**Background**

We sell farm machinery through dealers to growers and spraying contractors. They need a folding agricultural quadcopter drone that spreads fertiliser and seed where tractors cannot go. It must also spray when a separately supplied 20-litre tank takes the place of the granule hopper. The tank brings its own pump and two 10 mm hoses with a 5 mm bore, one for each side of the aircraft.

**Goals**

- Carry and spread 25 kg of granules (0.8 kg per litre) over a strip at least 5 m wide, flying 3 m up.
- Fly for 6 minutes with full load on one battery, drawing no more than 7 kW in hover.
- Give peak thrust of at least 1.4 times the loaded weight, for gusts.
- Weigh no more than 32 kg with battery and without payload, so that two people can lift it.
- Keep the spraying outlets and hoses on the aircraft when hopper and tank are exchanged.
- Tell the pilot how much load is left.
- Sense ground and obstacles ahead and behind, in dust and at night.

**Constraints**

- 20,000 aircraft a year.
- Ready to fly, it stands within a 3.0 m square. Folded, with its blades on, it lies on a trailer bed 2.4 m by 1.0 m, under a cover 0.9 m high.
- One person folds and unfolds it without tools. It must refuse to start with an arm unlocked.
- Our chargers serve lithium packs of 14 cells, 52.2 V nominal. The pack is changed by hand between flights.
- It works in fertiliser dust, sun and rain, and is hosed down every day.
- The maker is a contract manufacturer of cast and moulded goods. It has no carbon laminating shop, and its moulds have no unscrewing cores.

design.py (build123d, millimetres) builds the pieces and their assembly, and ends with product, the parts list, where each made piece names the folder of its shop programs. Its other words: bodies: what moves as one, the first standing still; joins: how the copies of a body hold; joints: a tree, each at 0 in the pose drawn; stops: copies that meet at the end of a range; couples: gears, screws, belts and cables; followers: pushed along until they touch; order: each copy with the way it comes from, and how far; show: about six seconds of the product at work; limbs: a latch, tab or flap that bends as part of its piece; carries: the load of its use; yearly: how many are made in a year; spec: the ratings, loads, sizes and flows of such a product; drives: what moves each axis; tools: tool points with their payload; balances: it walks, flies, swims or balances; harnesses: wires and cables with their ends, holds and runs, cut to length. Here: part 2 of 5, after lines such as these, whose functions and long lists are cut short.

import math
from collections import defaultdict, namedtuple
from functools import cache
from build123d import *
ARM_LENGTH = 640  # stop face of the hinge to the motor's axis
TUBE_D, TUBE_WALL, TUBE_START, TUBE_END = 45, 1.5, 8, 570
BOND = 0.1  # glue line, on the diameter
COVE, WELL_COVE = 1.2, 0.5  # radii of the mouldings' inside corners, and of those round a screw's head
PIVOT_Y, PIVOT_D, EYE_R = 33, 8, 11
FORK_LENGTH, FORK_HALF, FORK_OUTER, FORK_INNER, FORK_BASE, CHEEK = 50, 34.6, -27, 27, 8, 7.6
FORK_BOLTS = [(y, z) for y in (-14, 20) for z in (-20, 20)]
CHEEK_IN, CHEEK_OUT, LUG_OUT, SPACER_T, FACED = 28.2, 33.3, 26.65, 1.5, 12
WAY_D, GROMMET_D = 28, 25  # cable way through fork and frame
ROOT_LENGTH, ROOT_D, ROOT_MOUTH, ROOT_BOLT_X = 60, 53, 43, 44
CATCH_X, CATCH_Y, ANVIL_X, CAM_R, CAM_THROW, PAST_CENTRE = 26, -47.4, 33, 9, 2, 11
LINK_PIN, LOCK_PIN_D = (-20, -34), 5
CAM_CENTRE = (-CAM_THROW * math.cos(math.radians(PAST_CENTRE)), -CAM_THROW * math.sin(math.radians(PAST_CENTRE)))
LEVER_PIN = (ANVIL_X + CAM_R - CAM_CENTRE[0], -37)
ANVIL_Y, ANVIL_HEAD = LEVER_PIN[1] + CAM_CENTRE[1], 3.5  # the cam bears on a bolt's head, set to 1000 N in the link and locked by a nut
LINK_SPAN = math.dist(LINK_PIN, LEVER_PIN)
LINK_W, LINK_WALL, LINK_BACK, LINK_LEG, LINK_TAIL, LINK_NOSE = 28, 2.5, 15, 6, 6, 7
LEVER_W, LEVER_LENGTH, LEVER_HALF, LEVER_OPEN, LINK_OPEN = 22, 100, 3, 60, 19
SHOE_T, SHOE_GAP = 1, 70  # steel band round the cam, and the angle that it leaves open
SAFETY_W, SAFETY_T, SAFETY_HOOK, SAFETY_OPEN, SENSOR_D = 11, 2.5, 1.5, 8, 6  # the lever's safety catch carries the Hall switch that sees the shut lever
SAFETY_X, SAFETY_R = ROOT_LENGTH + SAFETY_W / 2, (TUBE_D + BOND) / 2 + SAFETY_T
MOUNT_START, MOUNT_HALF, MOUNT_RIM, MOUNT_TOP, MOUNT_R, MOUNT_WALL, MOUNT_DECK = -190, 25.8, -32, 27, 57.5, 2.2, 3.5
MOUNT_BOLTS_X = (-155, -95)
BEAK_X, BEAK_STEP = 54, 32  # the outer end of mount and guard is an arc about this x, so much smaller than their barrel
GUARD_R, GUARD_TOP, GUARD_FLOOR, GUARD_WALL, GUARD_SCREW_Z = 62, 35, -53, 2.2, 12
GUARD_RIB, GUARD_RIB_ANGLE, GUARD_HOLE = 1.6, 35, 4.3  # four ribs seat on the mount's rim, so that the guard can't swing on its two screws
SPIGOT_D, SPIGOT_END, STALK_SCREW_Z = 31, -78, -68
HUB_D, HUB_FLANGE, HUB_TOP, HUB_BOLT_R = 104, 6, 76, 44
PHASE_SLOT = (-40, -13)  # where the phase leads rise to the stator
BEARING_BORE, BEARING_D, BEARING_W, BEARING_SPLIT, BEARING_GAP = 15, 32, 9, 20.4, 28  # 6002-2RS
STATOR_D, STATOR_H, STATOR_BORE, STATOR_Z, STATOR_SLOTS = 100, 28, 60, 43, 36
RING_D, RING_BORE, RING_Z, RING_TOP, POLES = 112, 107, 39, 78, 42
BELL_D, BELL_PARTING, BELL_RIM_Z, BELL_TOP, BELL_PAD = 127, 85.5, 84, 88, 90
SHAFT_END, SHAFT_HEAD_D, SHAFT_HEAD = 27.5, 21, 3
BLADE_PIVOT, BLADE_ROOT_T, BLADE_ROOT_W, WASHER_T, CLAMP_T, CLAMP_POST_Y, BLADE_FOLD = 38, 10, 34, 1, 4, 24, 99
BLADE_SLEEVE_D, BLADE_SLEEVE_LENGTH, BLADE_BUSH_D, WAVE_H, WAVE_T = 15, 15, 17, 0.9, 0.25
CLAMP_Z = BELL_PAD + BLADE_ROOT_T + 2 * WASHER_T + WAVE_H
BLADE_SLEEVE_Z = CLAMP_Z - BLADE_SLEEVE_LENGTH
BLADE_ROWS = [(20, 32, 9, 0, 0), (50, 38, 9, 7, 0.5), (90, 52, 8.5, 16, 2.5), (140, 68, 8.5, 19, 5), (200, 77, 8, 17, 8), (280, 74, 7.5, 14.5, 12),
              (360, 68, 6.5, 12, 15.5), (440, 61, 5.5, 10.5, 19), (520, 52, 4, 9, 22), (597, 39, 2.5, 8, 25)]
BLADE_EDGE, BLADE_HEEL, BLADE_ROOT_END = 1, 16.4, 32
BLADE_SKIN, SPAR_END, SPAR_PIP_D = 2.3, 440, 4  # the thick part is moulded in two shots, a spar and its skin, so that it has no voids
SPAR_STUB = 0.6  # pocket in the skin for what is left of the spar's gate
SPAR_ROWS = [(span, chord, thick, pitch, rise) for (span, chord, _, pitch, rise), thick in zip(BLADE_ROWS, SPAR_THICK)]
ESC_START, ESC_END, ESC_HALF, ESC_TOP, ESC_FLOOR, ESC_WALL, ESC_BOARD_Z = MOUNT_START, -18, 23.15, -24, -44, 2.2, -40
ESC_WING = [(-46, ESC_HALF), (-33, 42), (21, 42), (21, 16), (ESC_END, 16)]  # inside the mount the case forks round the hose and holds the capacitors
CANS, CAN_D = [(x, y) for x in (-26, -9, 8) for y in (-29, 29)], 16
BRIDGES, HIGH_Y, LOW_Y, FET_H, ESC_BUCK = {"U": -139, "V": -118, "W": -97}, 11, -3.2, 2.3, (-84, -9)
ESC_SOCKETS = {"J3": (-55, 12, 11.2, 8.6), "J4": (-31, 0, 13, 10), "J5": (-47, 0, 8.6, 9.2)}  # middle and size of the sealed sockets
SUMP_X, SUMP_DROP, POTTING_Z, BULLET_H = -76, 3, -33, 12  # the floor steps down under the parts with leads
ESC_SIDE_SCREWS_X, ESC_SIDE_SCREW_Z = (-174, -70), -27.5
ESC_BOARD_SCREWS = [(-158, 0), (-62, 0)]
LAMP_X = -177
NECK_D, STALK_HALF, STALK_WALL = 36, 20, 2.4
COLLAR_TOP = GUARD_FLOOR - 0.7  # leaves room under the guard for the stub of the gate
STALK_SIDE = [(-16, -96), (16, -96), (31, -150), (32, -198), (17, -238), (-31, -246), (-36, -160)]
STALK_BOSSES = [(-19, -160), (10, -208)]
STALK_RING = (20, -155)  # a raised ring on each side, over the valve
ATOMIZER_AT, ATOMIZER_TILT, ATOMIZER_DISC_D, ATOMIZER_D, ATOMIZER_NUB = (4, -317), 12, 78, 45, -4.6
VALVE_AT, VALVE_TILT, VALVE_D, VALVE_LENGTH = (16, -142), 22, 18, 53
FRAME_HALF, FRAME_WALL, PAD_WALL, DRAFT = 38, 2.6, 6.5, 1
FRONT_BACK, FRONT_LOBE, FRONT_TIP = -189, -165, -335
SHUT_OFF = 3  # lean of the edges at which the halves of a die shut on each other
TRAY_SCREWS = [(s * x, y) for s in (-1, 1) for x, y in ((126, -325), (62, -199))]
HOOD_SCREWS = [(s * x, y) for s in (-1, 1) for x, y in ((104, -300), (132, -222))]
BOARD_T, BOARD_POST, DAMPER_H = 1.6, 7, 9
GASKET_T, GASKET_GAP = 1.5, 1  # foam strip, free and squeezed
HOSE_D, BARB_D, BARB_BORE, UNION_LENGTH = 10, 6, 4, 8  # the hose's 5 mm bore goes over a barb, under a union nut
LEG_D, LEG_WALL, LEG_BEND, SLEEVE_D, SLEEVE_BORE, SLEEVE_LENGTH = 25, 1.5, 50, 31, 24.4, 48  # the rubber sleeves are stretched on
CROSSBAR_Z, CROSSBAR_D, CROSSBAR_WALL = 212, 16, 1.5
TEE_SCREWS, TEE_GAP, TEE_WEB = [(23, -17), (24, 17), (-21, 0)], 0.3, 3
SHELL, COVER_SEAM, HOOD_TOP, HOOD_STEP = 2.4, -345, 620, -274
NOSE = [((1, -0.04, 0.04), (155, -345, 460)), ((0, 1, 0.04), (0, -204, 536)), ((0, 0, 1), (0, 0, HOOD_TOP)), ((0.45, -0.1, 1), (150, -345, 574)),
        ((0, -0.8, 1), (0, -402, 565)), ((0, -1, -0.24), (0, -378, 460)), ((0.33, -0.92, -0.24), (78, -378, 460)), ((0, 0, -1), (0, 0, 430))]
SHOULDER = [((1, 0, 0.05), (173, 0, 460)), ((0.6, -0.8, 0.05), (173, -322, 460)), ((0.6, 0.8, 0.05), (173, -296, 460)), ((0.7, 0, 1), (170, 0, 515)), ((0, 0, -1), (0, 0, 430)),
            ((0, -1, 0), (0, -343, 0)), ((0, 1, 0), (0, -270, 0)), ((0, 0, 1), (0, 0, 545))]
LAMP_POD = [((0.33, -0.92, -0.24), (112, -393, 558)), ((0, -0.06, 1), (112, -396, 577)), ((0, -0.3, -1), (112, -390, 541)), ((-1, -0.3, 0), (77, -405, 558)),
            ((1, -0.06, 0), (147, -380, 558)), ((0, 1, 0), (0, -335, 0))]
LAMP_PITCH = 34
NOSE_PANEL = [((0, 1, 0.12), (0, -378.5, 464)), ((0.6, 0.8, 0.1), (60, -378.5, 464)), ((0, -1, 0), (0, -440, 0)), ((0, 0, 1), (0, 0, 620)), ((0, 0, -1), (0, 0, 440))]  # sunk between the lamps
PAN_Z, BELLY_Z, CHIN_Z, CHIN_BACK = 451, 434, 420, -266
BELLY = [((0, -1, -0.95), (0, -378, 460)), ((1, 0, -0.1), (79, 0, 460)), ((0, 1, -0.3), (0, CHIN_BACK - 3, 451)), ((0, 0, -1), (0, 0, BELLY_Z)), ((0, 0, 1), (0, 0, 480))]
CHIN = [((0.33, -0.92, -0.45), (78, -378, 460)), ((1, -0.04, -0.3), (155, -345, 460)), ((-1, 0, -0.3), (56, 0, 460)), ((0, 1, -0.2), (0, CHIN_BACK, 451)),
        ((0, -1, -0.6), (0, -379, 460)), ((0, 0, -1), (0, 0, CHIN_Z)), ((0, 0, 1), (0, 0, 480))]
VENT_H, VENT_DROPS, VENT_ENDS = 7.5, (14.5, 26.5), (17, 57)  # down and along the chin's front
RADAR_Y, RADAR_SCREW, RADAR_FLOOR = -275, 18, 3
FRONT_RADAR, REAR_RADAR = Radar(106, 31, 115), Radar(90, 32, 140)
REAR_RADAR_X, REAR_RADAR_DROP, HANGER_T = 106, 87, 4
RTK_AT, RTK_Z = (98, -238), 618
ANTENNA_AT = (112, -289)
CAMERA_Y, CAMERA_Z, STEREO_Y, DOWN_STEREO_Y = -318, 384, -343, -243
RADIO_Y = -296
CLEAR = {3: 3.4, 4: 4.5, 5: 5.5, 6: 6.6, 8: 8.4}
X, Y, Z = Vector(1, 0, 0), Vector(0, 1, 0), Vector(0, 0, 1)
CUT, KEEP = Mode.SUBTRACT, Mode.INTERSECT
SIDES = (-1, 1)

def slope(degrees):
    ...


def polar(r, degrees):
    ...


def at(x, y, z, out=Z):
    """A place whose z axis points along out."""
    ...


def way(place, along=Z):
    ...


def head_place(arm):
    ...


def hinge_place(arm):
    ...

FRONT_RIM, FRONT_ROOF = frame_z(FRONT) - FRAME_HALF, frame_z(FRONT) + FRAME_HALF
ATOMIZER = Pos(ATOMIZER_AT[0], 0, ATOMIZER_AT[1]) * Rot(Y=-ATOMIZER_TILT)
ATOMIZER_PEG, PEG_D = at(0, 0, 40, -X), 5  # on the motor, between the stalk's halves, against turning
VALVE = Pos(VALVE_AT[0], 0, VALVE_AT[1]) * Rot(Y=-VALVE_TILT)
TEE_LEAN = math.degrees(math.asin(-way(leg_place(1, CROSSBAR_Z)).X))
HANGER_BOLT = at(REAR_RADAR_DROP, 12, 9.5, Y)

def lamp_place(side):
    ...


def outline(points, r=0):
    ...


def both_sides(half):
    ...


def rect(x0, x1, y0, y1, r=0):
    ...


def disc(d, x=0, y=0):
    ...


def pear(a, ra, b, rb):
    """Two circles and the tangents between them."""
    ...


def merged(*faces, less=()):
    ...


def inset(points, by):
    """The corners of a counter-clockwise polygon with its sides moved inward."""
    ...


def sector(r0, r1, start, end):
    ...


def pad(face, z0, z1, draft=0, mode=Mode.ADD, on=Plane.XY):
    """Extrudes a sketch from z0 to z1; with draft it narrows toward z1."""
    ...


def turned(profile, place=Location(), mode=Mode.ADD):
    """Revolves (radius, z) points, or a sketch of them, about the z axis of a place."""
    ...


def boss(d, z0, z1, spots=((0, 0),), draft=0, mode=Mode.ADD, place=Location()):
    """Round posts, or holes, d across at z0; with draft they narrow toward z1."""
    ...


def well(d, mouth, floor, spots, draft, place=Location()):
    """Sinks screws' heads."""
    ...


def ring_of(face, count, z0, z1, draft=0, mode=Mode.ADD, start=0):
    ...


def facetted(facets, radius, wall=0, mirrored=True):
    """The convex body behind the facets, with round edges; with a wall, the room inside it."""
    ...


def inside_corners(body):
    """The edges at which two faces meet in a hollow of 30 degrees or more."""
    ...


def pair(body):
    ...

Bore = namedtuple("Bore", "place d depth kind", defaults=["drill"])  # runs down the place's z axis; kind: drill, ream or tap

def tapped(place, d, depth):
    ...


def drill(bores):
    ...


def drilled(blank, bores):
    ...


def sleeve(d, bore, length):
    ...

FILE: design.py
def make_tee_half():
    """Half of the clamp between leg and crossbar, with its gussets."""
    leg, bar = Rot(Z=-TEE_LEAN) * Rot(X=-90), Rot(Y=90)
    with BuildPart() as half:
        turned([(0, -33), (LEG_D / 2 + 3, -32), (LEG_D / 2 + 3, 32), (0, 33)], leg)
        turned([(0, 0), (CROSSBAR_D / 2 + 3, 0), (CROSSBAR_D / 2 + 3, 52), (0, 53)], bar)
        pad(outline([(-27, -7), (-12, -22), (13, -31), (48, -9), (48, 9), (15, 31), (-11, 22), (-27, 7)], 3), TEE_GAP, TEE_GAP + TEE_WEB, 2)
        boss(LEG_D, -40, 40, mode=CUT, place=leg)
        boss(CROSSBAR_D, 0, 60, mode=CUT, place=bar)
        split(bisect_by=Plane.XY.offset(TEE_GAP))
        boss(CLEAR[4], 0, 5, TEE_SCREWS, mode=CUT)
    return half.part


def make_tee_cap():
    with BuildPart() as cap:
        mirror(make_tee_half(), Plane.XY)
    return cap.part


HANGER_BORES = [Bore(HANGER_BOLT, CLEAR[4], 25)]


def hanger_moulding():
    with BuildPart() as hanger:
        pad(pear((REAR_RADAR_DROP, 0), 12.2, (-RADAR_SCREW, 0), 11), 0, HANGER_T, 1)
        boss(24.2, HANGER_T, 16, [(REAR_RADAR_DROP, 0)], 1)
        for s in SIDES:
            pad(rect(-RADAR_SCREW, REAR_RADAR_DROP - 5, s * 9 - 1.3, s * 9 + 1.3), HANGER_T - 1, 8, 1)
        boss(CROSSBAR_D + 0.35, 16, 0, [(REAR_RADAR_DROP, 0)], 0.5, CUT)
        boss(CLEAR[4], 0, HANGER_T, [(s * RADAR_SCREW, 0) for s in SIDES], mode=CUT)
        boss(12, 0, HANGER_T, mode=CUT)
    return hanger.part


def make_radar_hanger():
    return drilled(hanger_moulding(), HANGER_BORES)


# ======== Hinge and lock

FORK_CUTTER = 10
FORK_EDGE = [(-FORK_LENGTH, FORK_INNER), (-4, PIVOT_Y + EYE_R)]  # the cheeks widen along this line from the base to the eye
FORK_BORES = [Bore(at(0, PIVOT_Y, CHEEK_OUT), PIVOT_D, 2 * CHEEK_OUT + 2, "ream"), Bore(at(*LINK_PIN, 11), LOCK_PIN_D, 24, "ream")]


def fork_casting():
    base = -FORK_LENGTH
    with BuildPart() as lugs:
        for s in SIDES:
            pad(rect(LINK_PIN[1] - 7.5, FORK_OUTER + 3, s * 7.5 - 3.5, s * 7.5 + 3.5, 1), base, LINK_PIN[0] + 7, DRAFT, on=Plane.YZ)
    with BuildPart() as fork:
        pad(rect(FORK_OUTER, 60, -FORK_HALF, FORK_HALF, 5), base, EYE_R, DRAFT, on=Plane.YZ)
        pad(rect(FORK_OUTER + 5, 70, CHEEK - FORK_HALF - 1, FORK_HALF - CHEEK + 1, 3), EYE_R + 2, base + FORK_BASE, DRAFT, CUT, Plane.YZ)
        eye = [(5, PIVOT_Y + EYE_R - 0.5), (EYE_R, PIVOT_Y + 4), (EYE_R, PIVOT_Y - 6), (0, 6)]
        pad(outline([(base, -40), *FORK_EDGE, *eye, (0, -40)]), -40, 40, mode=KEEP)
        add(lugs.part)
        boss(WAY_D, base + FORK_BASE, base, draft=3, mode=CUT, place=Plane.YZ.location)
    return fork.part


def fork_cuts():
    """Cutter paths (y, z) along both faces of each cheek, round the eye."""
    return [((PIVOT_Y + 20, s * z), (y, s * z)) for s in SIDES for z, y in ((CHEEK_IN - FORK_CUTTER / 2, 0), (CHEEK_OUT + FORK_CUTTER / 2, 0))]


def make_hinge_fork():
    with BuildPart() as fork:
        add(fork_casting())
        for a, b in fork_cuts():
            pad(pear(a, FORK_CUTTER / 2, b, FORK_CUTTER / 2), -FACED, EYE_R + 1, mode=CUT, on=Plane.YZ)
        boss(CLEAR[6], -FORK_LENGTH, FORK_BASE - FORK_LENGTH, FORK_BOLTS, mode=CUT, place=Plane.YZ.location)
        drill(FORK_BORES)
    return fork.part


LUG_CAST = LUG_OUT + 0.75
ROOT_BOLT_Z = LUG_CAST - (ROOT_BOLT_X - 4.7) * slope(DRAFT)
ROOT_BORES = [Bore(at(0, PIVOT_Y, LUG_OUT), PIVOT_D, 2 * LUG_OUT + 2, "ream"), Bore(at(ROOT_BOLT_X, 0, ROOT_BOLT_Z), CLEAR[5], 2 * LUG_CAST),
              tapped(at(CATCH_X, ANVIL_Y, 0, X), 5, 19)]


def root_casting():
    section = [(-20, 21), (10, 18.8), (17.8, 18.8), (18.8, 21.2), (22, 21.2), (26, 19.2), (50, 19.2), (50, LUG_CAST), (-20, LUG_CAST)]
    with BuildPart() as lugs:
        for s in SIDES:
            for end in (-EYE_R - 1, ROOT_LENGTH):
                pad(outline([(y, s * z) for y, z in section]), 0, end, DRAFT, on=Plane.YZ)
        web = outline([(0, -9), (ROOT_BOLT_X + 8, -7), (ROOT_BOLT_X + 8, 7), (6.6, PIVOT_Y + 8.7), (0, PIVOT_Y)])
        pad(merged(web, disc(2 * EYE_R, 0, PIVOT_Y)), -40, 40, mode=KEEP)
    with BuildPart() as root:
        boss(ROOT_D, 0, ROOT_LENGTH, draft=DRAFT, place=Plane.YZ.location)
        add(lugs.part)
        pad(rect(CATCH_Y, -22, -3.8, 3.8, 1), 0, CATCH_X, DRAFT, on=Plane.YZ)  # this catch carries the lock's adjuster, the link lies on its back
        pad(rect(ANVIL_Y - 5.6, ANVIL_Y + 5.6, -5.6, 5.6), 0, CATCH_X, DRAFT, on=Plane.YZ)
        for d, start, end in ((5.5, 0, 9), (3.6, CATCH_X, 12)):
            boss(d, start, end, [(ANVIL_Y, 0)], 2, CUT, Plane.YZ.location)
        turned([(0, 0), (ROOT_MOUTH / 2 + 1.2, 0), (ROOT_MOUTH / 2, 2), (TUBE_D / 2 - 0.25, ROOT_LENGTH), (0, ROOT_LENGTH)], Plane.YZ.location, CUT)
    return root.part


def make_arm_root():
    r = (TUBE_D + BOND) / 2
    with BuildPart() as root:
        add(root_casting())
        turned([(0, TUBE_START), (r, TUBE_START), (r, ROOT_LENGTH - 0.6), (r + 0.6, ROOT_LENGTH), (0, ROOT_LENGTH)], Plane.YZ.location, CUT)
        for s in SIDES:
            pad(rect(-EYE_R - 1, FACED, -20, 50), s * LUG_OUT, s * 40, mode=CUT)
        drill(ROOT_BORES)
    return root.part


PIVOT_R = PIVOT_D / 2 - 0.02
PIVOT_PROFILE = [(0, 3), (6.5, 3), (7, 2.5), (7, 0), (PIVOT_R, 0), (PIVOT_R, 0.6 - 2 * CHEEK_OUT), (3.7, 0.2 - 2 * CHEEK_OUT), (0, 0.2 - 2 * CHEEK_OUT)]
PIVOT_BORES = [tapped(at(0, 0, PIVOT_PROFILE[-1][1], -Z), 6, 14)]


def make_pivot_pin():
    with BuildPart() as pin:
        turned(PIVOT_PROFILE)
        drill(PIVOT_BORES)
    return pin.part


LOCK_PIN_PROFILE = [(0, 2), (4, 2), (4.5, 1.5), (4.5, 0), (2.47, 0), (2.47, -LINK_W - 2.5), (2, -LINK_W - 3), (0, -LINK_W - 3)]
LOCK_GROOVE = (-LINK_W - 0.85, -LINK_W - 0.1)  # for an E-clip DIN 6799 4


def make_lock_pin():
    with BuildPart() as pin:
        turned(LOCK_PIN_PROFILE)
        turned(rect(2, 3, *LOCK_GROOVE), mode=CUT)
    return pin.part


LINK_BORES = [Bore(at(x, 0, LINK_W / 2), LOCK_PIN_D, LINK_W + 2, "ream") for x in (0, LINK_SPAN)]
LINK_MITRE = 25


def link_section():
    half = LINK_W / 2
    return merged(rect(-LINK_BACK, 20, -half, half, 4), less=[rect(LINK_WALL - LINK_BACK, 30, LINK_WALL - half, half - LINK_WALL, 1.5), rect(LINK_LEG, 30, -20, 20)])


def make_lock_link():
    with BuildPart() as link:
        pad(link_section(), -20, LINK_SPAN + 20, on=Plane.YZ)
        split(bisect_by=Plane((LINK_SPAN + LINK_NOSE, 0, 0), z_dir=(1, -slope(LINK_MITRE), 0)), keep=Keep.BOTTOM)
        split(bisect_by=Plane((-LINK_TAIL, 0, 0), z_dir=(1, -slope(LINK_MITRE), 0)))
        drill(LINK_BORES)
    return link.part


MAGNET_SEAT = at(SAFETY_X - LEVER_PIN[0], LEVER_HALF, 0, Y)
LEVER_BORES = [Bore(at(0, 0, LEVER_W / 2), LOCK_PIN_D, LEVER_W + 2, "ream"), Bore(MAGNET_SEAT, 4.1, 3)]


def lever_casting():
    """An eccentric whose high point has passed the adjuster when the heel lies on the tube."""
    heel = -LEVER_PIN[1] - TUBE_D / 2
    grip = [(LEVER_LENGTH - x, y) for x, y in ((32, -LEVER_HALF), (22, -17), (1, -19), (1, -15), (20, -13), (27, -4), (25, -2), (0, -2), (0, 1.8))]
    handle = outline([(0, -LEVER_HALF), *grip, (33, LEVER_HALF), (32.5, heel), (28.5, heel), (28, LEVER_HALF), (0, LEVER_HALF)])
    with BuildPart() as lever:
        for s in SIDES:
            pad(handle, 0, s * LEVER_W / 2, 2)
            boss(2 * (CAM_R - SHOE_T) - 0.04, 0, s * LEVER_W / 2, [CAM_CENTRE], DRAFT)
        for s in SIDES:
            boss(4.5, s * LEVER_W / 2, 0, draft=2, mode=CUT)
    return lever.part


def make_lock_lever():
    return drilled(lever_casting(), LEVER_BORES)


def make_cam_shoe():
    with BuildPart() as shoe:
        pad(sector(CAM_R - SHOE_T, CAM_R, SHOE_GAP / 2, 360 - SHOE_GAP / 2), -LEVER_W / 2, LEVER_W / 2)
    return shoe.part


SENSOR_SEAT = at(0, -SAFETY_R, 0, -Y)
SAFETY_BORES = [Bore(SENSOR_SEAT, SENSOR_D + 0.1, SAFETY_T + 1)]
SAFETY_Z = LEVER_W / 2 + 0.3


def safety_moulding():
    """A collar on the tube. Its finger snaps over the shut lever; a thumb lifts it with 12 N"""
    hook, low, high = LEVER_PIN[1] - LEVER_HALF - 0.2, SAFETY_Z, SAFETY_Z + SAFETY_T
    barb = [(hook, low), (hook, LEVER_W / 2 - SAFETY_HOOK), (hook - 1.2, LEVER_W / 2 - SAFETY_HOOK), (hook - 6, low)]
    finger = outline([(-21, low), *barb, (hook - 16, low + 3), (hook - 15.3, high + 3), (hook - 5.6, high), (-19.5, high)])
    with BuildPart() as catch:
        for s in SIDES:
            pad(merged(disc(2 * SAFETY_R), finger), 0, s * SAFETY_W / 2, 0.5, on=Plane.YZ)
            boss(TUBE_D + BOND, 0, s * SAFETY_W / 2, draft=-0.5, mode=CUT, place=Plane.YZ.location)
    return catch.part


def make_safety_catch():
    return drilled(safety_moulding(), SAFETY_BORES)


def arm_tube(arm):
    """Bought cut and drilled; it lies in the frame of the motor head."""
    root = head_place(arm).inverse() * hinge_place(arm)
    with BuildPart() as tube:
        turned(rect(TUBE_D / 2 - TUBE_WALL, TUBE_D / 2, TUBE_START - ARM_LENGTH, TUBE_END - ARM_LENGTH), Plane.YZ.location)
        drill([Bore(p, CLEAR[5], TUBE_D + 1) for p in (root * at(ROOT_BOLT_X, 0, TUBE_D / 2), *(at(x, TUBE_D / 2, 0, Y) for x in MOUNT_BOLTS_X))])
        drill([Bore(root * at(SAFETY_X, -TUBE_D / 2, 0, -Y), SENSOR_D + 0.1, TUBE_WALL + 1)])
    return tube.part


# ======== Motor head

def head_plan(r):
    return pear((0, 0), r, (BEAK_X, 0), r - BEAK_STEP)


MOUNT_DRAFT = 1.5
MOUNT_MOUTH = Plane((MOUNT_START, 0, MOUNT_RIM), z_dir=(1, 0, -slope(SHUT_OFF)))
MOUNT_SLOPE = Plane((54, 0, MOUNT_TOP), z_dir=(0.6, 0, 0.8))
GUARD_SLOPE = Plane((48, 0, GUARD_TOP), z_dir=(0.6, 0, 0.8))
HUB_BOLTS = [polar(HUB_BOLT_R, a) for a in (60, 120, 240, 300)]


def mount_side(half, z):
    return half - (z - MOUNT_RIM) * slope(MOUNT_DRAFT)


def mount_bolts(side):
    return [at(x, side * mount_side(MOUNT_HALF, -4.5), 0, Y * side) for x in MOUNT_BOLTS_X]


ESC_SIDE_SCREWS = [at(x, s * mount_side(MOUNT_HALF, ESC_SIDE_SCREW_Z - 2.5), ESC_SIDE_SCREW_Z, Y * s) for x in ESC_SIDE_SCREWS_X for s in SIDES]
GUARD_SEATS = [at(0, s * mount_side(MOUNT_R, GUARD_SCREW_Z), GUARD_SCREW_Z, Y * s) for s in SIDES]
MOUNT_BORES = [*(Bore(p, CLEAR[5], 2 * MOUNT_HALF) for p in mount_bolts(1)), *(Bore(p, CLEAR[3], 5) for p in ESC_SIDE_SCREWS), *(tapped(p, 4, 8) for p in GUARD_SEATS)]


def saddle_section(r):
    y, z = polar(r, MOUNT_DRAFT)
    return merged(disc(2 * r), outline(both_sides([(y + (z - MOUNT_RIM) * slope(MOUNT_DRAFT), MOUNT_RIM), (y, z)])))


def mount_casting():
    """A saddle that is bonded and bolted over the tube, and the deck that carries the motor."""
    r = (TUBE_D + BOND) / 2
    with BuildPart() as saddle:
        pad(rect(MOUNT_START - 1, -30, -MOUNT_HALF, MOUNT_HALF), MOUNT_RIM, r + 2.6, MOUNT_DRAFT)
        fillet(saddle.faces().sort_by(Axis.Z)[-1].edges().filter_by(Axis.X), 20)
        split(bisect_by=MOUNT_MOUTH)
    with BuildPart() as room:
        pad(head_plan(MOUNT_R - MOUNT_WALL), MOUNT_RIM, MOUNT_TOP - MOUNT_DECK, MOUNT_DRAFT)
        split(bisect_by=MOUNT_SLOPE.offset(-MOUNT_WALL), keep=Keep.BOTTOM)
        boss(8, MOUNT_TOP, 3, [(0, s * (MOUNT_R - 3)) for s in SIDES], 2, CUT)
        pad(saddle_section(r), MOUNT_START - 1, -35, on=Plane.YZ)
    with BuildPart() as mount:
        pad(head_plan(MOUNT_R), MOUNT_RIM, MOUNT_TOP, MOUNT_DRAFT)
        split(bisect_by=MOUNT_SLOPE, keep=Keep.BOTTOM)
        add(saddle.part)
        add(room.part, mode=CUT)
        boss(27.5, MOUNT_TOP, MOUNT_TOP - MOUNT_DECK, draft=4, mode=CUT)  # its edge keeps the lower bearing in
        boss(5.9, MOUNT_TOP, MOUNT_TOP - MOUNT_DECK, HUB_BOLTS, 3, CUT)
        pad(phase_slot(), MOUNT_TOP, MOUNT_TOP - MOUNT_DECK - 0.5, 3, CUT)
    return mount.part


def phase_slot(wall=0):
    x, y = PHASE_SLOT
    return pear((x - 1, y + 7), 6 + wall, (x + 3, y - 7), 6 + wall)


def make_motor_mount():
    return drilled(mount_casting(), MOUNT_BORES)


UPPER_BEARING_Z = MOUNT_TOP + BEARING_W + BEARING_GAP
HUB_STOCK, BEARING_SEAT = 0.4, BEARING_D - 0.02  # 32 N7


def hub_casting():
    """Flange, bearing tube and six ribs that carry the stator"""
    base, flange, lip = MOUNT_TOP - HUB_STOCK, MOUNT_TOP + HUB_FLANGE, UPPER_BEARING_Z + BEARING_W
    with BuildPart() as hub:
        turned([(0, base), (HUB_D / 2, base), (HUB_D / 2 - 0.3, flange), (HUB_D / 2 - 3, flange), (HUB_D / 2 - 3.3, flange - 3), (20, flange - 3), (19.2, HUB_TOP), (0, HUB_TOP)])
        ring_of(rect(17, STATOR_BORE / 2 + 1.2, -2.4, 2.4), 6, flange - 4, STATOR_Z + STATOR_H, DRAFT)
        ring_of(rect(25, STATOR_BORE / 2 + 3, -2.6, 2.6), 6, flange - 4, STATOR_Z + HUB_STOCK, DRAFT)
        boss(10, flange - 4, flange + 1, HUB_BOLTS, 3)
        pad(phase_slot(2), flange - 4, flange + 1, 3)  # water leaves by the notches in the rim, not by the slot
        ring_of(rect(HUB_D / 2 - 5, HUB_D / 2 + 2, -4, 4), 3, flange + 1, flange - 3, 5, CUT, start=30)
        turned([(0, base), (15.7, base), (14.9, lip - HUB_STOCK), (13.5, lip - HUB_STOCK), (13.3, HUB_TOP), (0, HUB_TOP)], mode=CUT)
        pad(phase_slot(), flange + 1, base, 3, CUT)
    return hub.part


def make_stator_hub():
    r, lip = BEARING_SEAT / 2, UPPER_BEARING_Z + BEARING_W
    with BuildPart() as hub:
        add(hub_casting())
        turned([(0, 20), (60, 20), (60, MOUNT_TOP), (r + 0.5, MOUNT_TOP), (r, MOUNT_TOP + 0.5), (r, lip), (0, lip)], mode=CUT)  # seat of two bearings 6002
        turned(rect(STATOR_BORE / 2 - 0.03, 38, STATOR_Z, HUB_TOP), mode=CUT)
        boss(5, MOUNT_TOP, STATOR_Z, HUB_BOLTS, mode=CUT)
    return hub.part


OUTER_SPACER, INNER_SPACER = (BEARING_D - 0.2, 28), (19.8, 16)  # a matched pair


def make_outer_spacer():
    return sleeve(*OUTER_SPACER, BEARING_GAP)


def make_inner_spacer():
    return sleeve(*INNER_SPACER, BEARING_GAP)


def stator():
    top = STATOR_Z + STATOR_H
    with BuildPart() as stack:
        turned(rect(STATOR_BORE / 2, 35, STATOR_Z, top))
        ring_of(outline([(34, -1.5), (48, -1.5), (48.5, -3.4), (49.85, -3.4), (49.85, 3.4), (48.5, 3.4), (48, 1.5), (34, 1.5)]), STATOR_SLOTS, STATOR_Z, top)
        turned(rect(36.5, 47, STATOR_Z - 4, top + 4))  # windings
    return stack.part


def magnet_ring():
    with BuildPart() as ring:
        turned(rect(RING_BORE / 2, RING_D / 2, RING_Z, RING_TOP))
        ring_of(rect(STATOR_D / 2 + 0.5, RING_BORE / 2 + 0.5, -3, 3), POLES, STATOR_Z, STATOR_Z + STATOR_H)
    return ring.part


BLADE_PIVOTS = [(s * BLADE_PIVOT, 0) for s in SIDES]
CLAMP_POSTS = [(0, s * CLAMP_POST_Y) for s in SIDES]
BELL_NOSE = UPPER_BEARING_Z + BEARING_W
BELL_BORES = [*(tapped(at(x, y, BELL_PAD), 8, 16) for x, y in BLADE_PIVOTS), *(tapped(at(x, y, CLAMP_Z), 5, 10) for x, y in CLAMP_POSTS)]


def bell_casting():
    under, r = BELL_TOP - 3.5, BELL_D / 2
    with BuildPart() as bell:
        turned([(7.1, BELL_TOP), (r - 3, BELL_TOP), (r, BELL_PARTING), (r - 0.08, 80), (r - 2, 80), (r - 2.3, under), (55.5, under), (55.2, RING_TOP - 0.3), (54, RING_TOP - 0.3),
                (53.8, BELL_NOSE - 0.4), (51, BELL_NOSE - 0.4), (50.5, under), (12, under), (10, BELL_NOSE - 0.3), (6.7, BELL_NOSE - 0.3)])
        ring_of(rect(54, r - 1, -1, 1), 24, under + 0.5, 80.5, 2)  # fan vanes under the rim
        pad(rect(r - 1, r, -5, 5), BELL_PARTING - 2.8, BELL_PARTING)  # land for the gate
        ring_of(rect(10, 52, -1.8, 1.8), 6, under + 0.5, 78, 2)
        boss(17, under + 0.5, 77, BLADE_PIVOTS, 2)
        boss(26, BELL_TOP - 0.5, BELL_PAD, BLADE_PIVOTS, 5)
        boss(10.5, BELL_TOP - 0.5, CLAMP_Z, CLAMP_POSTS, 2)
        for x, y in CLAMP_POSTS:
            pad(pear((-14, y), 2.6, (14, y), 2.6), BELL_TOP - 0.5, CLAMP_Z, 2)  # the folded blades stop here
        boss(6.2, BELL_PAD, 77, BLADE_PIVOTS, 2, CUT)
        boss(3.6, CLAMP_Z, CLAMP_Z - 9, CLAMP_POSTS, 2, CUT)
        boss(13, BELL_TOP, under, [polar(41, a) for a in (38, 90, 142, 218, 270, 322)], 3, CUT)
    return bell.part


def make_rotor_bell():
    with BuildPart() as bell:
        add(bell_casting())
        boss(BEARING_BORE, 70, BELL_TOP, mode=CUT)
        boss(30, 70, BELL_NOSE, mode=CUT)
        turned(rect(RING_BORE / 2 - 0.03, 60, 70, RING_TOP), mode=CUT)
        boss(BLADE_SLEEVE_D, BLADE_SLEEVE_Z, BELL_PAD, BLADE_PIVOTS, mode=CUT)
        drill(BELL_BORES)
    return bell.part


SHAFT_THREAD = 18
SHAFT_PROFILE = [(7, SHAFT_END), (7.495, SHAFT_END + 0.8), (7.495, BELL_NOSE + 0.5), (7.52, BELL_NOSE + 1.5), (7.52, BELL_TOP), (SHAFT_HEAD_D / 2, BELL_TOP),
                 (SHAFT_HEAD_D / 2, BELL_TOP + SHAFT_HEAD)]


def make_motor_shaft():
    """Slides through the bearings and is 0.04 tight in the bell; its head takes the lift"""
    with BuildPart() as shaft:
        turned([(0, SHAFT_END), *SHAFT_PROFILE, (0, BELL_TOP + SHAFT_HEAD)])
        drill([tapped(at(0, 0, SHAFT_END, -Z), 8, SHAFT_THREAD)])
    return shaft.part


CLAMP_OUTLINE = [(-BLADE_PIVOT - 15, -12), (-12, -CLAMP_POST_Y - 10), (12, -CLAMP_POST_Y - 10), (BLADE_PIVOT + 15, -12),
                 (BLADE_PIVOT + 15, 12), (12, CLAMP_POST_Y + 10), (-12, CLAMP_POST_Y + 10), (-BLADE_PIVOT - 15, 12)]
CLAMP_ROUND = 12

def make_blade_clamp():
    with BuildPart() as clamp:
        pad(outline(CLAMP_OUTLINE, CLAMP_ROUND), 0, CLAMP_T)
        boss(CLEAR[8], 0, CLAMP_T, BLADE_PIVOTS, mode=CUT)
        boss(CLEAR[5], 0, CLAMP_T, CLAMP_POSTS, mode=CUT)
    return clamp.part


AEROFOIL = [(0, 0), (0.08, 0.62), (0.25, 1), (0.6, 0.55), (1, 0)]  # share of the chord from the leading edge, share of the thickness
CAMBER = 0.035
SPAR_SECTION = [(0.08, 0), (0.25, 1), (0.42, 0.8), (0.6, 0)]


def blade_line(row, section, spin, face):
    """Points from the leading to the trailing edge on the upper (1) or lower (-1) face, or between them (0)."""
    span, chord, thick, pitch, rise = row
    camber = CAMBER * chord * min(pitch / 7, 1)
    points = []
    for u, t in section:
        y, z = polar((0.5 - u) * chord, pitch)
        points.append(Vector(span, spin * y, rise + z + 4 * camber * u * (1 - u) + face * (BLADE_EDGE + (thick - BLADE_EDGE) * t) / 2))
    return points


def blade_body(rows, section, spin, skin=0):
    sections = []
    for row in rows:
        upper, lower = (Edge.make_spline(blade_line(row, section, spin, face), parameters=[u for u, _ in section]) for face in (1, -1))
        sections.append(Face(Wire([upper, Edge.make_line(upper @ 1, lower @ 1), lower, Edge.make_line(lower @ 0, upper @ 0)])))
    half = BLADE_ROOT_W / 2 - skin
    with BuildPart() as wing:
        loft(sections)
        for s in SIDES:
            pad(merged(disc(2 * half), rect(0, BLADE_ROOT_END - skin, -half, half), less=[rect(-20, skin - BLADE_HEEL, -9, 9)]), 0, s * (BLADE_ROOT_T / 2 - skin), 2)
        boss(BLADE_BUSH_D - 0.1, -BLADE_ROOT_T, BLADE_ROOT_T, mode=CUT)
    return wing.part


def whole_blade(spin):
    return blade_body(BLADE_ROWS, AEROFOIL, spin)


def spar_room(spin, stub):
    """Pips on both faces centre the spar in the second mould; its gate leaves a stub at the heel."""
    pips = [tuple(blade_line(row, SPAR_SECTION, spin, 0)[1] - X * 10)[:2] for row in SPAR_ROWS[2:8]]
    with BuildPart() as room:
        add(blade_body(SPAR_ROWS, SPAR_SECTION, spin, BLADE_SKIN))
        split(bisect_by=Plane.YZ.offset(SPAR_END), keep=Keep.BOTTOM)
        boss(SPAR_PIP_D, -20, 50, pips)
        if stub:
            pad(rect(BLADE_SKIN - BLADE_HEEL - stub, -10, -3.2, 3.2), -1.7, 1.7)
    return room.part


def blade_shot(spin, mode, stub=SPAR_STUB):
    with BuildPart() as shot:
        add(whole_blade(spin))
        add(spar_room(spin, stub), mode=mode)
    return shot.part


def make_ccw_spar():
    return blade_shot(1, KEEP, stub=0)


def make_cw_spar():
    return blade_shot(-1, KEEP, stub=0)


def make_ccw_blade():
    return blade_shot(1, CUT)


def make_cw_blade():
    return blade_shot(-1, CUT)


ESC_BORES = [*(tapped(at(p.position.X, math.copysign(ESC_HALF, p.position.Y), ESC_SIDE_SCREW_Z, way(p)), 3, 7.5) for p in ESC_SIDE_SCREWS),
             *(tapped(at(x, y, ESC_BOARD_Z), 3, 5.2) for x, y in ESC_BOARD_SCREWS),
             *(Bore(at(x, s * y, POTTING_Z + 1.5, X * end), 4, 4) for x, y, end in ((ESC_START, 15, -1), (ESC_WING[2][0], 29, 1)) for s in SIDES)]  # drains, level with the resin
ESC_PLAN = [(x, s * y) for s in SIDES for x, y in [(ESC_START, ESC_HALF), *ESC_WING][::-s]]
THERMAL_PAD = (-152, -78, -18, 18)


def controller_room():
    floor = ESC_FLOOR + ESC_WALL
    with BuildPart() as room:
        pad(outline(inset(ESC_PLAN, ESC_WALL), 3), ESC_TOP, floor - SUMP_DROP, 1.5)
        pad(rect(ESC_START, SUMP_X + ESC_WALL, -30, 30), floor - SUMP_DROP, floor, 10, CUT)
        boss(9, floor - SUMP_DROP, ESC_TOP, [(x, s * (ESC_HALF - 2)) for x in ESC_SIDE_SCREWS_X for s in SIDES], 1.5, CUT)
        boss(7.4, floor - SUMP_DROP, ESC_BOARD_Z, ESC_BOARD_SCREWS, 3, CUT)
    return room.part


def controller_casting():
    with BuildPart() as case:
        pad(outline(ESC_PLAN, 4), ESC_TOP, ESC_FLOOR - SUMP_DROP, DRAFT)
        pad(rect(ESC_START - 2, SUMP_X, -30, 30), ESC_FLOOR - SUMP_DROP, ESC_FLOOR, 10, CUT)
        for y in range(-21, 22, 7):
            pad(rect(LAMP_X + 15, -56, y - 1.1, y + 1.1), ESC_FLOOR + 0.5, ESC_FLOOR - 4, 3)  # cooling fins
        boss(7, ESC_FLOOR + 0.5, ESC_FLOOR - 4.5, ESC_BOARD_SCREWS, 3)
        add(controller_room(), mode=CUT)
        pad(rect(LAMP_X - 7, LAMP_X + 7, -14, 14, 3), ESC_FLOOR + ESC_WALL, ESC_FLOOR, 3, CUT)
    return case.part


def potting():
    """Clear resin under and over the board; the capacitors and the sockets stand out of it, and the room of the small parts is left out"""
    top = ESC_BOARD_Z + BOARD_T
    with BuildPart() as resin:
        add(controller_room())
        split(bisect_by=Plane.XY.offset(POTTING_Z), keep=Keep.BOTTOM)
        pad(rect(*THERMAL_PAD), ESC_FLOOR, ESC_BOARD_Z, mode=CUT)
        pad(outline(ESC_OUTLINE), ESC_BOARD_Z, top, mode=CUT)
        boss(CAN_D + 0.4, top, POTTING_Z, CANS, mode=CUT)
        boss(6, top, top + 2, ESC_BOARD_SCREWS, mode=CUT)
        for x, y, long, wide in [*ESC_SOCKETS.values(), (ESC_BUCK[0] + 8, ESC_BUCK[1] + 2, 6.2, 6.2)]:
            pad(rect(x - long / 2, x + long / 2, y - wide / 2, y + wide / 2), top, POTTING_Z, mode=CUT)
        for x, y in ((x, y) for x in BRIDGES.values() for y in (HIGH_Y, LOW_Y)):
            pad(rect(x - 5, x + 5, y - 5.3, y + 5.3), top, top + FET_H, mode=CUT)
        for pads in (FEED_PADS, PHASE_PADS):
            pad(bullet_plan(pads), top, POTTING_Z, mode=CUT)
            boss(4.4, top - 3, top, pads, mode=CUT)
    return resin.part


def make_controller_case():
    return drilled(controller_casting(), ESC_BORES)


def make_lamp_lens():
    with BuildPart() as lens:
        pad(rect(-12, 12, -21, 21, 5), 0, -9, 10)
        fillet(lens.edges().group_by(Axis.Z)[0], 2.5)
        pad(rect(-9.8, 9.8, -18.8, 18.8, 3), 0, -7, 10, CUT)
        fillet(inside_corners(lens.part), COVE)
    return lens.part


STALK_SCREWS = [at(0, s * NECK_D / 2, STALK_SCREW_Z, Y * s) for s in SIDES]
GUARD_SCREWS = [at(0, s * (GUARD_R - (GUARD_TOP - GUARD_SCREW_Z - 3) * slope(DRAFT)), GUARD_SCREW_Z, Y * s) for s in SIDES]
GUARD_BORES = [*(Bore(p, GUARD_HOLE, 4) for p in GUARD_SCREWS), *(Bore(p * Pos(Z=-STALK_WALL), 2.5, 8.5) for p in STALK_SCREWS)]
NOTCH_HALF, NOTCH_KNEE = MOUNT_HALF + 0.3, MOUNT_RIM - 3
GUARD_NOTCH = both_sides([(ESC_HALF + 1, ESC_FLOOR - 5), *((NOTCH_HALF + (z - NOTCH_KNEE) * slope(SHUT_OFF), z) for z in (NOTCH_KNEE, GUARD_TOP + 1))])


def guard_moulding():
    with BuildPart() as room:
        pad(head_plan(GUARD_R - GUARD_WALL), GUARD_TOP, GUARD_FLOOR + GUARD_WALL + 0.6, DRAFT)
        chamfer(room.edges().group_by(Axis.Z)[0], 1.5)
    with BuildPart() as guard:
        pad(head_plan(GUARD_R), GUARD_TOP, GUARD_FLOOR, DRAFT)
        chamfer(guard.edges().group_by(Axis.Z)[0], 3)
        boss(SPIGOT_D + 0.2, GUARD_FLOOR, SPIGOT_END, draft=0.5)
        add(room.part, mode=CUT)
        boss(SPIGOT_D - 1, GUARD_FLOOR + 1, GUARD_FLOOR + 5, draft=1)
        fillet([edge for edge in inside_corners(guard.part) if edge.distance_to((0, 0, GUARD_FLOOR)) < SPIGOT_D], COVE)
        pad(rect(-55, -25, -1.2, 1.2, 0.8), GUARD_FLOOR, GUARD_FLOOR + 4, 1, CUT)  # this slit drains the guard
        boss(SPIGOT_D - 6, GUARD_FLOOR + 5, SPIGOT_END, draft=0.5, mode=CUT)
        ring_of(rect(-3, 3, 8.3, SPIGOT_D / 2 - 2), 2, SPIGOT_END, STALK_SCREW_Z + 5, 0.5)  # take the stalk's screws
        for x, r, angle in ((0, MOUNT_R, 180 - GUARD_RIB_ANGLE), (BEAK_X, MOUNT_R - BEAK_STEP, GUARD_RIB_ANGLE)):
            for s in SIDES:
                pad(rect(r - 3.5, r + 1.5, -GUARD_RIB / 2, GUARD_RIB / 2), GUARD_FLOOR + GUARD_WALL, MOUNT_RIM, 0.5, on=Plane(Pos(X=x) * Rot(Z=s * angle)))
        split(bisect_by=GUARD_SLOPE, keep=Keep.BOTTOM)
        pad(outline(GUARD_NOTCH), -70, -40, mode=CUT, on=Plane.YZ)
    return guard.part


def make_motor_guard():
    return drilled(guard_moulding(), GUARD_BORES)


@cache
def stalk_body(wall=0):
    """The half at -y of the atomizer's stalk, or of the room in it."""
    neck, motor, valve = NECK_D / 2 - wall, ATOMIZER_D / 2 + STALK_WALL - wall, VALVE_D / 2 + STALK_WALL - wall
    with BuildPart() as body:
        pad(outline(inset(STALK_SIDE[::-1], wall), 14 - wall), 0, STALK_HALF - wall, 4, on=Plane.XZ)
        fillet(body.faces().sort_by(Axis.Y)[0].edges(), 10 - wall)
        mouth = [(0, GUARD_FLOOR + 1), (neck + COVE + 1, GUARD_FLOOR + 1), (neck, GUARD_FLOOR - COVE)]  # clears the cove at the guard's spigot
        collar = mouth if wall else [(0, COLLAR_TOP + 0.3), (23, COLLAR_TOP), (23, GUARD_FLOOR - 3), (neck, GUARD_FLOOR - 4)]
        turned([*collar, (neck, -108 + wall / 2), (8, -122 + wall), (0, -123 + wall)], Rot(Z=90))
        turned([(0, 29.5 - wall), (motor, 30.1 - wall), (motor, 64 + wall / 2), (motor + 2.5, 67 + wall / 2), (motor + 2.5, 77 - wall / 2), (15 - wall / 2, 94 - wall), (0, 96 - wall)], ATOMIZER * Rot(Z=90))
        turned([(0, 7 - wall), (valve, 6 - wall), (valve, -VALVE_LENGTH - 2.6 + wall), (0, -VALVE_LENGTH - 3 + wall)], VALVE * Rot(Z=90))
        split(bisect_by=Plane.XZ)
    return body.part


def stalk_half():
    with BuildPart() as rib:  # keeps the valve down in its pocket
        pad(rect(-10, 14, 0.3, 2.1), 0, STALK_HALF, -0.6, on=Plane(VALVE * Plane.XZ.location))
        add(stalk_body(STALK_WALL / 2), mode=KEEP)
    with BuildPart() as half:
        add(stalk_body())
        turned([(5.2, 0), (8.8, 0), (8.4, STALK_HALF + 2), (5.6, STALK_HALF + 2)], Plane.XZ.location * Pos(*STALK_RING))
        add(stalk_body(STALK_WALL), mode=CUT)
        add(rib.part)
        boss(PEG_D + 0.1, 18, 28, mode=CUT, place=ATOMIZER * ATOMIZER_PEG)
        boss(8.4, -1, 4, mode=CUT, place=VALVE * Rot(Z=90))
        boss(12.3, -VALVE_LENGTH - 7, -VALVE_LENGTH + 1, mode=CUT, place=VALVE * Rot(Z=90))
    return half.part


def stalk_coves(half):
    """The inside corners round neck, ring, rib and bosses, and the steps of the barrels."""
    return [edge for edge in inside_corners(half) if edge.geom_type == GeomType.CIRCLE or ((edge @ 0.5).Z > -170 and (edge @ 0.5).X < 30)]


def stalk_bores(side):
    return [Bore(STALK_SCREWS[side > 0], 3.2, 4)]


def stalk_shell_moulding():
    with BuildPart() as shell:
        add(stalk_half())
        boss(6.4, STALK_HALF - 1.5, 0, STALK_BOSSES, 1, place=Plane.XZ.location)
        fillet(stalk_coves(shell.part), COVE)
        boss(2.4, 0, 12, STALK_BOSSES, 0.5, CUT, place=Plane.XZ.location)
    return shell.part


def stalk_cover_moulding():
    with BuildPart() as cover:
        mirror(stalk_half(), Plane.XZ)
        boss(11, 1.5 - STALK_HALF, 0, STALK_BOSSES, 1, place=Plane.XZ.location)
        fillet(stalk_coves(cover.part), COVE)
        well(7, -STALK_HALF, -3, STALK_BOSSES, 1, Plane.XZ.location)
        boss(3.2, -4, 0, STALK_BOSSES, mode=CUT, place=Plane.XZ.location)
    return cover.part


def make_stalk_shell():
    return drilled(stalk_shell_moulding(), stalk_bores(-1))


def make_stalk_cover():
    return drilled(stalk_cover_moulding(), stalk_bores(1))


def flatted(d, flat):
    return merged(disc(d), less=[rect(flat, d, -d, d)])


def make_atomizer_disc():
    """Liquid drops into the well round the hub and leaves along the ribs."""
    r = ATOMIZER_DISC_D / 2
    with BuildPart() as plate:
        turned([(0, ATOMIZER_NUB), (4.5, ATOMIZER_NUB), (4.5, -3), (r - 9, -3), (r, 0), (r - 0.1, 1.6), (r - 9.5, -0.8), (5.2, -0.8), (5, 5), (0, 5)])
        ring_of(rect(17, r - 1, -0.7, 0.7), 24, -0.2, 4.5, 1)
        turned([(16, -1), (r - 7, -1), (r - 7, 0), (16.5, 0)])
        pad(flatted(5.05, 2.03), -2.8, 5, mode=CUT)
        boss(3.2, ATOMIZER_NUB, 0, mode=CUT)
    return plate.part


def hose_union(mouth):
    pad(hexagon(14), -UNION_LENGTH, 0, on=Plane(mouth))
    turned(rect(BARB_D / 2, HOSE_D / 2 + 0.2, 1 - UNION_LENGTH, 1), mouth, CUT)


ATOMIZER_INLET = ATOMIZER * at(34, 0, 26, (0.8, 0, 0.6))


def atomizer_motor():
    r = ATOMIZER_D / 2
    with BuildPart() as motor:
        turned([(4.1, 6), (37, 6), (37, 8), (24.5, 13), (24.5, 29.9), (r, 29.9), (r, 65.3), (r + 2.4, 68.3), (r + 2.4, 74), (0, 74), (0, 30), (4.1, 30)])
        boss(PEG_D, r - 2, r + 2.2, place=ATOMIZER_PEG)
        boss(11, -18, 0, place=ATOMIZER.inverse() * ATOMIZER_INLET)
        hose_union(ATOMIZER.inverse() * ATOMIZER_INLET)
        boss(BARB_BORE, -28, 0, mode=CUT, place=ATOMIZER.inverse() * ATOMIZER_INLET)
        boss(5, 5, 11, [(12, 0)], mode=CUT)
    return motor.part


def atomizer_shaft():
    with BuildPart() as shaft:
        boss(8, 5, 29.9)
        pad(flatted(5, 2), -2.8, 5)
        boss(3, -3, 7, mode=CUT)
    return shaft.part


VALVE_INLET, VALVE_OUTLET = 12, -69


def drip_valve():
    r = VALVE_D / 2
    with BuildPart() as valve:
        turned([(0, VALVE_INLET), (4, VALVE_INLET), (4, 0), (r, 0), (r, -VALVE_LENGTH), (6, -VALVE_LENGTH), (6, VALVE_OUTLET), (0, VALVE_OUTLET)])
        hose_union(at(0, 0, VALVE_INLET))
        hose_union(at(0, 0, VALVE_OUTLET, -Z))
        boss(BARB_BORE, VALVE_OUTLET, VALVE_INLET, mode=CUT)
    return valve.part


# ======== Nose

NOSE_ROUND, COVER_COVE = 7, 1.5
COVER_SCREWS = [Plane((s * 153.65, COVER_SEAM + 6, 500), z_dir=(s, -0.04, 0.04)).location for s in SIDES]
RADAR_HOLES = [(s * RADAR_SCREW, 0) for s in SIDES]
MODULE_SCREWS = [(0, s * RADAR_SCREW) for s in SIDES]  # hold a radar's module in its base
RTK_SPOTS = [(s * RTK_AT[0], RTK_AT[1]) for s in SIDES]
HOOD_BORES = [Bore(p, 3.2, 3) for p in COVER_SCREWS]


def hood_moulding():
    with BuildPart() as hood:
        add([facetted(NOSE, NOSE_ROUND), facetted(SHOULDER, 5)])
        boss(46, RTK_Z - 26, RTK_Z, RTK_SPOTS, 8)
        add([facetted(NOSE, NOSE_ROUND, SHELL), facetted(SHOULDER, 5, SHELL)], mode=CUT)
        boss(46 - 2 * SHELL, RTK_Z - 26, RTK_Z - SHELL, RTK_SPOTS, 8, CUT)
        with BuildPart(mode=Mode.PRIVATE) as wells:
            boss(15.5, HOOD_TOP, FRONT_ROOF, HOOD_SCREWS, 0.8)
            add(facetted(NOSE, NOSE_ROUND, SHELL / 2), mode=KEEP)
        add(wells.part)
        pad(outline(HOOD_SIDE), -200, 200, mode=KEEP, on=Plane.YZ)
        fillet(inside_corners(hood.part), COVE)
        well(11.2, HOOD_TOP, FRONT_ROOF + SHELL, HOOD_SCREWS, 0.8)
        boss(CLEAR[4], FRONT_ROOF, FRONT_ROOF + 4, HOOD_SCREWS, mode=CUT)
        boss(CLEAR[4], HOOD_TOP - 4, HOOD_TOP, RADAR_HOLES, mode=CUT, place=Pos(Y=RADAR_Y))
        boss(12, HOOD_TOP - 4, HOOD_TOP, [(0, RADAR_Y)], mode=CUT)
        boss(CLEAR[8], RTK_Z - 4, RTK_Z, RTK_SPOTS, mode=CUT)
    return hood.part


HOOD_SIDE = [(COVER_SEAM, FRONT_RIM), (HOOD_STEP - 3, FRONT_RIM), (HOOD_STEP, FRONT_ROOF), (-190, FRONT_ROOF), (-190, 640), (COVER_SEAM, 640)]


def make_nose_hood():
    return drilled(hood_moulding(), HOOD_BORES)


LAMP_SCREW = 22
COVER_BORES = [*(Bore(p * Pos(Z=-SHELL), 4, 5) for p in COVER_SCREWS), *(Bore(lamp_place(s), 9, 3) for s in SIDES),
               *(Bore(lamp_place(s) * Pos(X=t * LAMP_SCREW), CLEAR[3], 3) for s in SIDES for t in SIDES)]


def cover_body(wall=0):
    with BuildPart() as body:
        add(facetted(NOSE, NOSE_ROUND, wall))
        add(facetted(NOSE_PANEL, 8, -wall), mode=CUT)
        add(pair(facetted(LAMP_POD, 4, wall, False)))
    return body.part


def nose_gasket():
    with BuildPart() as strip:
        add(facetted(NOSE, NOSE_ROUND, 0.3))
        add(facetted(NOSE, NOSE_ROUND, SHELL - 0.1), mode=CUT)
        pad(rect(-200, 200, COVER_SEAM - GASKET_T, COVER_SEAM), FRONT_RIM, 640, mode=KEEP)
    return strip.part


def cover_moulding():
    with BuildPart() as tab:  # lies inside the hood and takes the screw
        pad(outline([(-362, 490), (COVER_SEAM + 16, 492), (COVER_SEAM + 16, 508), (-362, 510)]), 140, 160, on=Plane.YZ)
        pad(outline([(148, -362), (151.3, -362), (151.2, COVER_SEAM - GASKET_GAP), (150.6, COVER_SEAM - GASKET_GAP), (150.4, COVER_SEAM + 16), (148.3, COVER_SEAM + 16)]), 480, 520, mode=KEEP)
        add(facetted(NOSE, NOSE_ROUND, SHELL / 2), mode=KEEP)
        with BuildPart(mode=CUT):
            pad(rect(140, 170, COVER_SEAM, -300), 480, 520)
            add(facetted(NOSE, NOSE_ROUND, SHELL), mode=CUT)
    with BuildPart() as cover:
        add(cover_body())
        add(cover_body(SHELL), mode=CUT)
        pad(rect(0, 200, -450, COVER_SEAM - GASKET_GAP), FRONT_RIM, 640, mode=KEEP)
        fillet(inside_corners(cover.part), COVER_COVE)
        add(tab.part)
        mirror(about=Plane.YZ)
    return cover.part


def make_front_cover():
    return drilled(cover_moulding(), COVER_BORES)


ANTENNA_SPOTS = [(s * ANTENNA_AT[0], ANTENNA_AT[1]) for s in SIDES]
# What hangs under the tray: z of its seat, its two screws, the hole for its cable
CAMERA_SEAT = (BELLY_Z, [(-22, CAMERA_Y), (22, CAMERA_Y)], (0, CAMERA_Y))
STEREO_SEAT = (BELLY_Z, [(-48, STEREO_Y), (48, STEREO_Y)], (20, STEREO_Y))
DOWN_STEREO_SEAT = (PAN_Z, [(-40, DOWN_STEREO_Y), (40, DOWN_STEREO_Y)], (-20, DOWN_STEREO_Y))
RADIO_SCREWS = [(s * 40, RADIO_Y) for s in SIDES]


def tray_body(wall=0):
    pan = both_sides([(150, -339), (173, -322), (173, -296), (150, -279), (126, -262), (118, FRONT_BACK - 1)])
    with BuildPart() as body:
        pad(outline(inset(pan, wall * 1.1), 6), FRONT_RIM, PAN_Z + wall, 20)
        fillet(body.edges().group_by(Axis.Z)[0], COVE if wall else 2)
        add([facetted(BELLY, 4, wall), *pair(facetted(CHIN, 6, wall, False))])
        split(bisect_by=Plane.XY.offset(FRONT_RIM), keep=Keep.BOTTOM)
        fillet(inside_corners(body.part), COVE + wall / 3)
    return body.part


def chin_vents():
    """Two louvres in the front of the left chin. Their lips end in a land of half the wall."""
    normal, spot = map(Vector, CHIN[0])
    back = Vector(-normal.X, -normal.Y).normalized()
    lean = normal.Z / normal.dot(back)
    land = SHELL / 2 * math.hypot(1, lean)
    sill, lip = land / lean, land - VENT_H * lean
    section = outline([(0, -1), (0, sill), (4, sill), (4, VENT_H + 4), (lip, VENT_H + 4), (lip, VENT_H), (-8, VENT_H), (-8, -1)])
    with BuildPart() as vents:
        for drop in VENT_DROPS:
            pad(Pos(drop * lean, -drop) * section, *VENT_ENDS, on=Plane(spot, back, back.cross(Z)))
    return vents.part


def make_nose_tray():
    with BuildPart() as tray:
        add(tray_body())
        add(tray_body(SHELL), mode=CUT)
        for floor, spots, cove in ((CHIN_Z, TRAY_SCREWS[::2], COVE), (PAN_Z, TRAY_SCREWS[1::2], WELL_COVE)):
            boss(14.5, floor + 1, FRONT_RIM, spots, 1)
            fillet(inside_corners(tray.part), cove)
            well(10, floor, FRONT_RIM - SHELL, spots, 1)
        boss(CLEAR[4], CHIN_Z, FRONT_RIM, TRAY_SCREWS, mode=CUT)
        boss(CLEAR[6], CHIN_Z, CHIN_Z + SHELL, ANTENNA_SPOTS, mode=CUT)
        boss(3, CHIN_Z, CHIN_Z + SHELL, both_sides([(90, -340)]), mode=CUT)  # drains
        boss(CLEAR[3], BELLY_Z, BELLY_Z + SHELL, RADIO_SCREWS, mode=CUT)
        for z, screws, lead in (CAMERA_SEAT, STEREO_SEAT, DOWN_STEREO_SEAT):
            boss(CLEAR[3], z, z + SHELL, screws, mode=CUT)
            boss(10, z, z + SHELL, [lead], mode=CUT)
        add(pair(chin_vents()), mode=CUT)
    return tray.part


def radar_base(radar):
    r, h = radar.d / 2, radar.base
    foot = r - (1 if radar is FRONT_RADAR else 9)
    with BuildPart() as base:
        turned([(0, 0), (foot, 0), (r, h - 3), (r - 0.1, h), (r - 2.3, h), (r - 2.4, h + 4), (0, h + 4)])
        if radar is REAR_RADAR:
            ring_of(rect(foot - 2, foot + 4.5, -1.4, 1.4), 24, 18, 0, 1.5)  # cooling ribs
        turned([(0, 0), (6, 0), (6.2, RADAR_FLOOR), (foot - 4.3, RADAR_FLOOR), (r - 4.3, h - 3), (r - 4, h + 4), (0, h + 4)], mode=CUT)
        boss(4.8, RADAR_FLOOR, 0, RADAR_HOLES, 3, CUT)
        boss(3.6, RADAR_FLOOR, 0, MODULE_SCREWS, 3, CUT)
        boss(6.9, 0, 2, MODULE_SCREWS, 45, CUT)
    return base.part


def radome(radar):
    with BuildPart() as room:
        boss(radar.d - 4.4, 0, radar.dome - 2.2, draft=0.7)
        fillet(room.edges().group_by(Axis.Z)[-1], 4)
    with BuildPart() as dome:
        boss(radar.d, 0, radar.dome, draft=0.7)
        fillet(dome.edges().group_by(Axis.Z)[-1], 6)
        add(room.part, mode=CUT)
        if radar is REAR_RADAR:
            boss(7, radar.dome - 1, radar.dome - 12, RADAR_HOLES, 1)
            boss(2.8, radar.dome, radar.dome - 10, RADAR_HOLES, mode=CUT)
    return dome.part


def make_front_radar_base():
    return radar_base(FRONT_RADAR)


def make_rear_radar_base():
    return radar_base(REAR_RADAR)


def make_front_radome():
    return radome(FRONT_RADAR)


def make_rear_radome():
    return radome(REAR_RADAR)


def radar_module():
    """Scanner drive and antenna panel"""
    with BuildPart() as module:
        boss(60, 0, 30)
        pad(rect(-34, 34, -7, 7, 2), 30, 128)
        boss(4, 0, 9, RADAR_HOLES, mode=CUT)
        boss(3, 0, 7, MODULE_SCREWS, mode=CUT)
    return module.part


def rtk_antenna():
    with BuildPart() as antenna:
        boss(34, 0, 28, draft=3)
        fillet(antenna.edges().group_by(Axis.Z)[-1], 4)
        boss(8, -9, 0)
    return antenna.part


def link_antenna():
    with BuildPart() as antenna:
        turned([(0, 8), (3, 8), (3, 0), (6, 0), (6, -7), (4.5, -10), (4, -72), (2.5, -75), (0, -75)])
    return antenna.part


def spotlight():
    with BuildPart() as lamp:
        pad(pear((-LAMP_PITCH / 2 - 1, 0), 13, (LAMP_PITCH / 2 + 1, 0), 13), 0, 7, 4)
        boss(19, 5, 7, [(s * LAMP_PITCH / 2, 0) for s in SIDES], mode=CUT)
        boss(3, 0, 4.5, [(s * LAMP_SCREW, 0) for s in SIDES], mode=CUT)
    return lamp.part


def lens(d):
    with BuildPart() as glass:
        boss(d, 0, 3)
        fillet(glass.edges().group_by(Axis.Z)[-1], 1.5)
    return glass.part


STEREO_EYES = [at(s * 37, -7, -9, -Y) for s in SIDES]
DOWN_EYES = [at(s * 50, 0, -40, -Z) for s in SIDES]


def stereo_camera(half, depth, height, eyes, screws):
    with BuildPart() as bar:
        pad(rect(-half, half, -depth, depth, 5), 0, -height)
        fillet(bar.edges().group_by(Axis.Z)[0], 3)
        for eye in eyes:
            boss(9, -2, 2, mode=CUT, place=eye)
        boss(3, 0, -7, [(x, 0) for x, _ in screws], mode=CUT)
    return bar.part


def camera_yoke():
    top = BELLY_Z - CAMERA_Z
    with BuildPart() as yoke:
        pad(rect(-44, 30, -14, 14, 5), top - 8, top)
        pad(pear((0, 0), 19, (0, top - 14), 12), -44, -20.2, on=Plane.YZ)
        boss(8.1, -30, -20, mode=CUT, place=Plane.YZ.location)
        boss(3, top, top - 7, [(x, 0) for x, _ in CAMERA_SEAT[1]], mode=CUT)
    return yoke.part


CAMERA_EYE = at(0, -27, 0, -Y)


def camera_head():
    with BuildPart() as head:
        Box(40, 42, 38)
        fillet(head.edges(), 8)
        boss(8, -29.9, -19, place=Plane.YZ.location)
        boss(30, -12, 2, place=CAMERA_EYE)
        boss(24, 0, 2, mode=CUT, place=CAMERA_EYE)
    return head.part


RADIO_HALF, RADIO_DEPTH, RADIO_H = 50, 14, 16


def radio_module():
    with BuildPart() as module:
        pad(rect(-RADIO_HALF, RADIO_HALF, -RADIO_DEPTH, RADIO_DEPTH, 3), 0, RADIO_H)
        boss(3, 0, 7, [(x, 0) for x, _ in RADIO_SCREWS], mode=CUT)
    return module.part
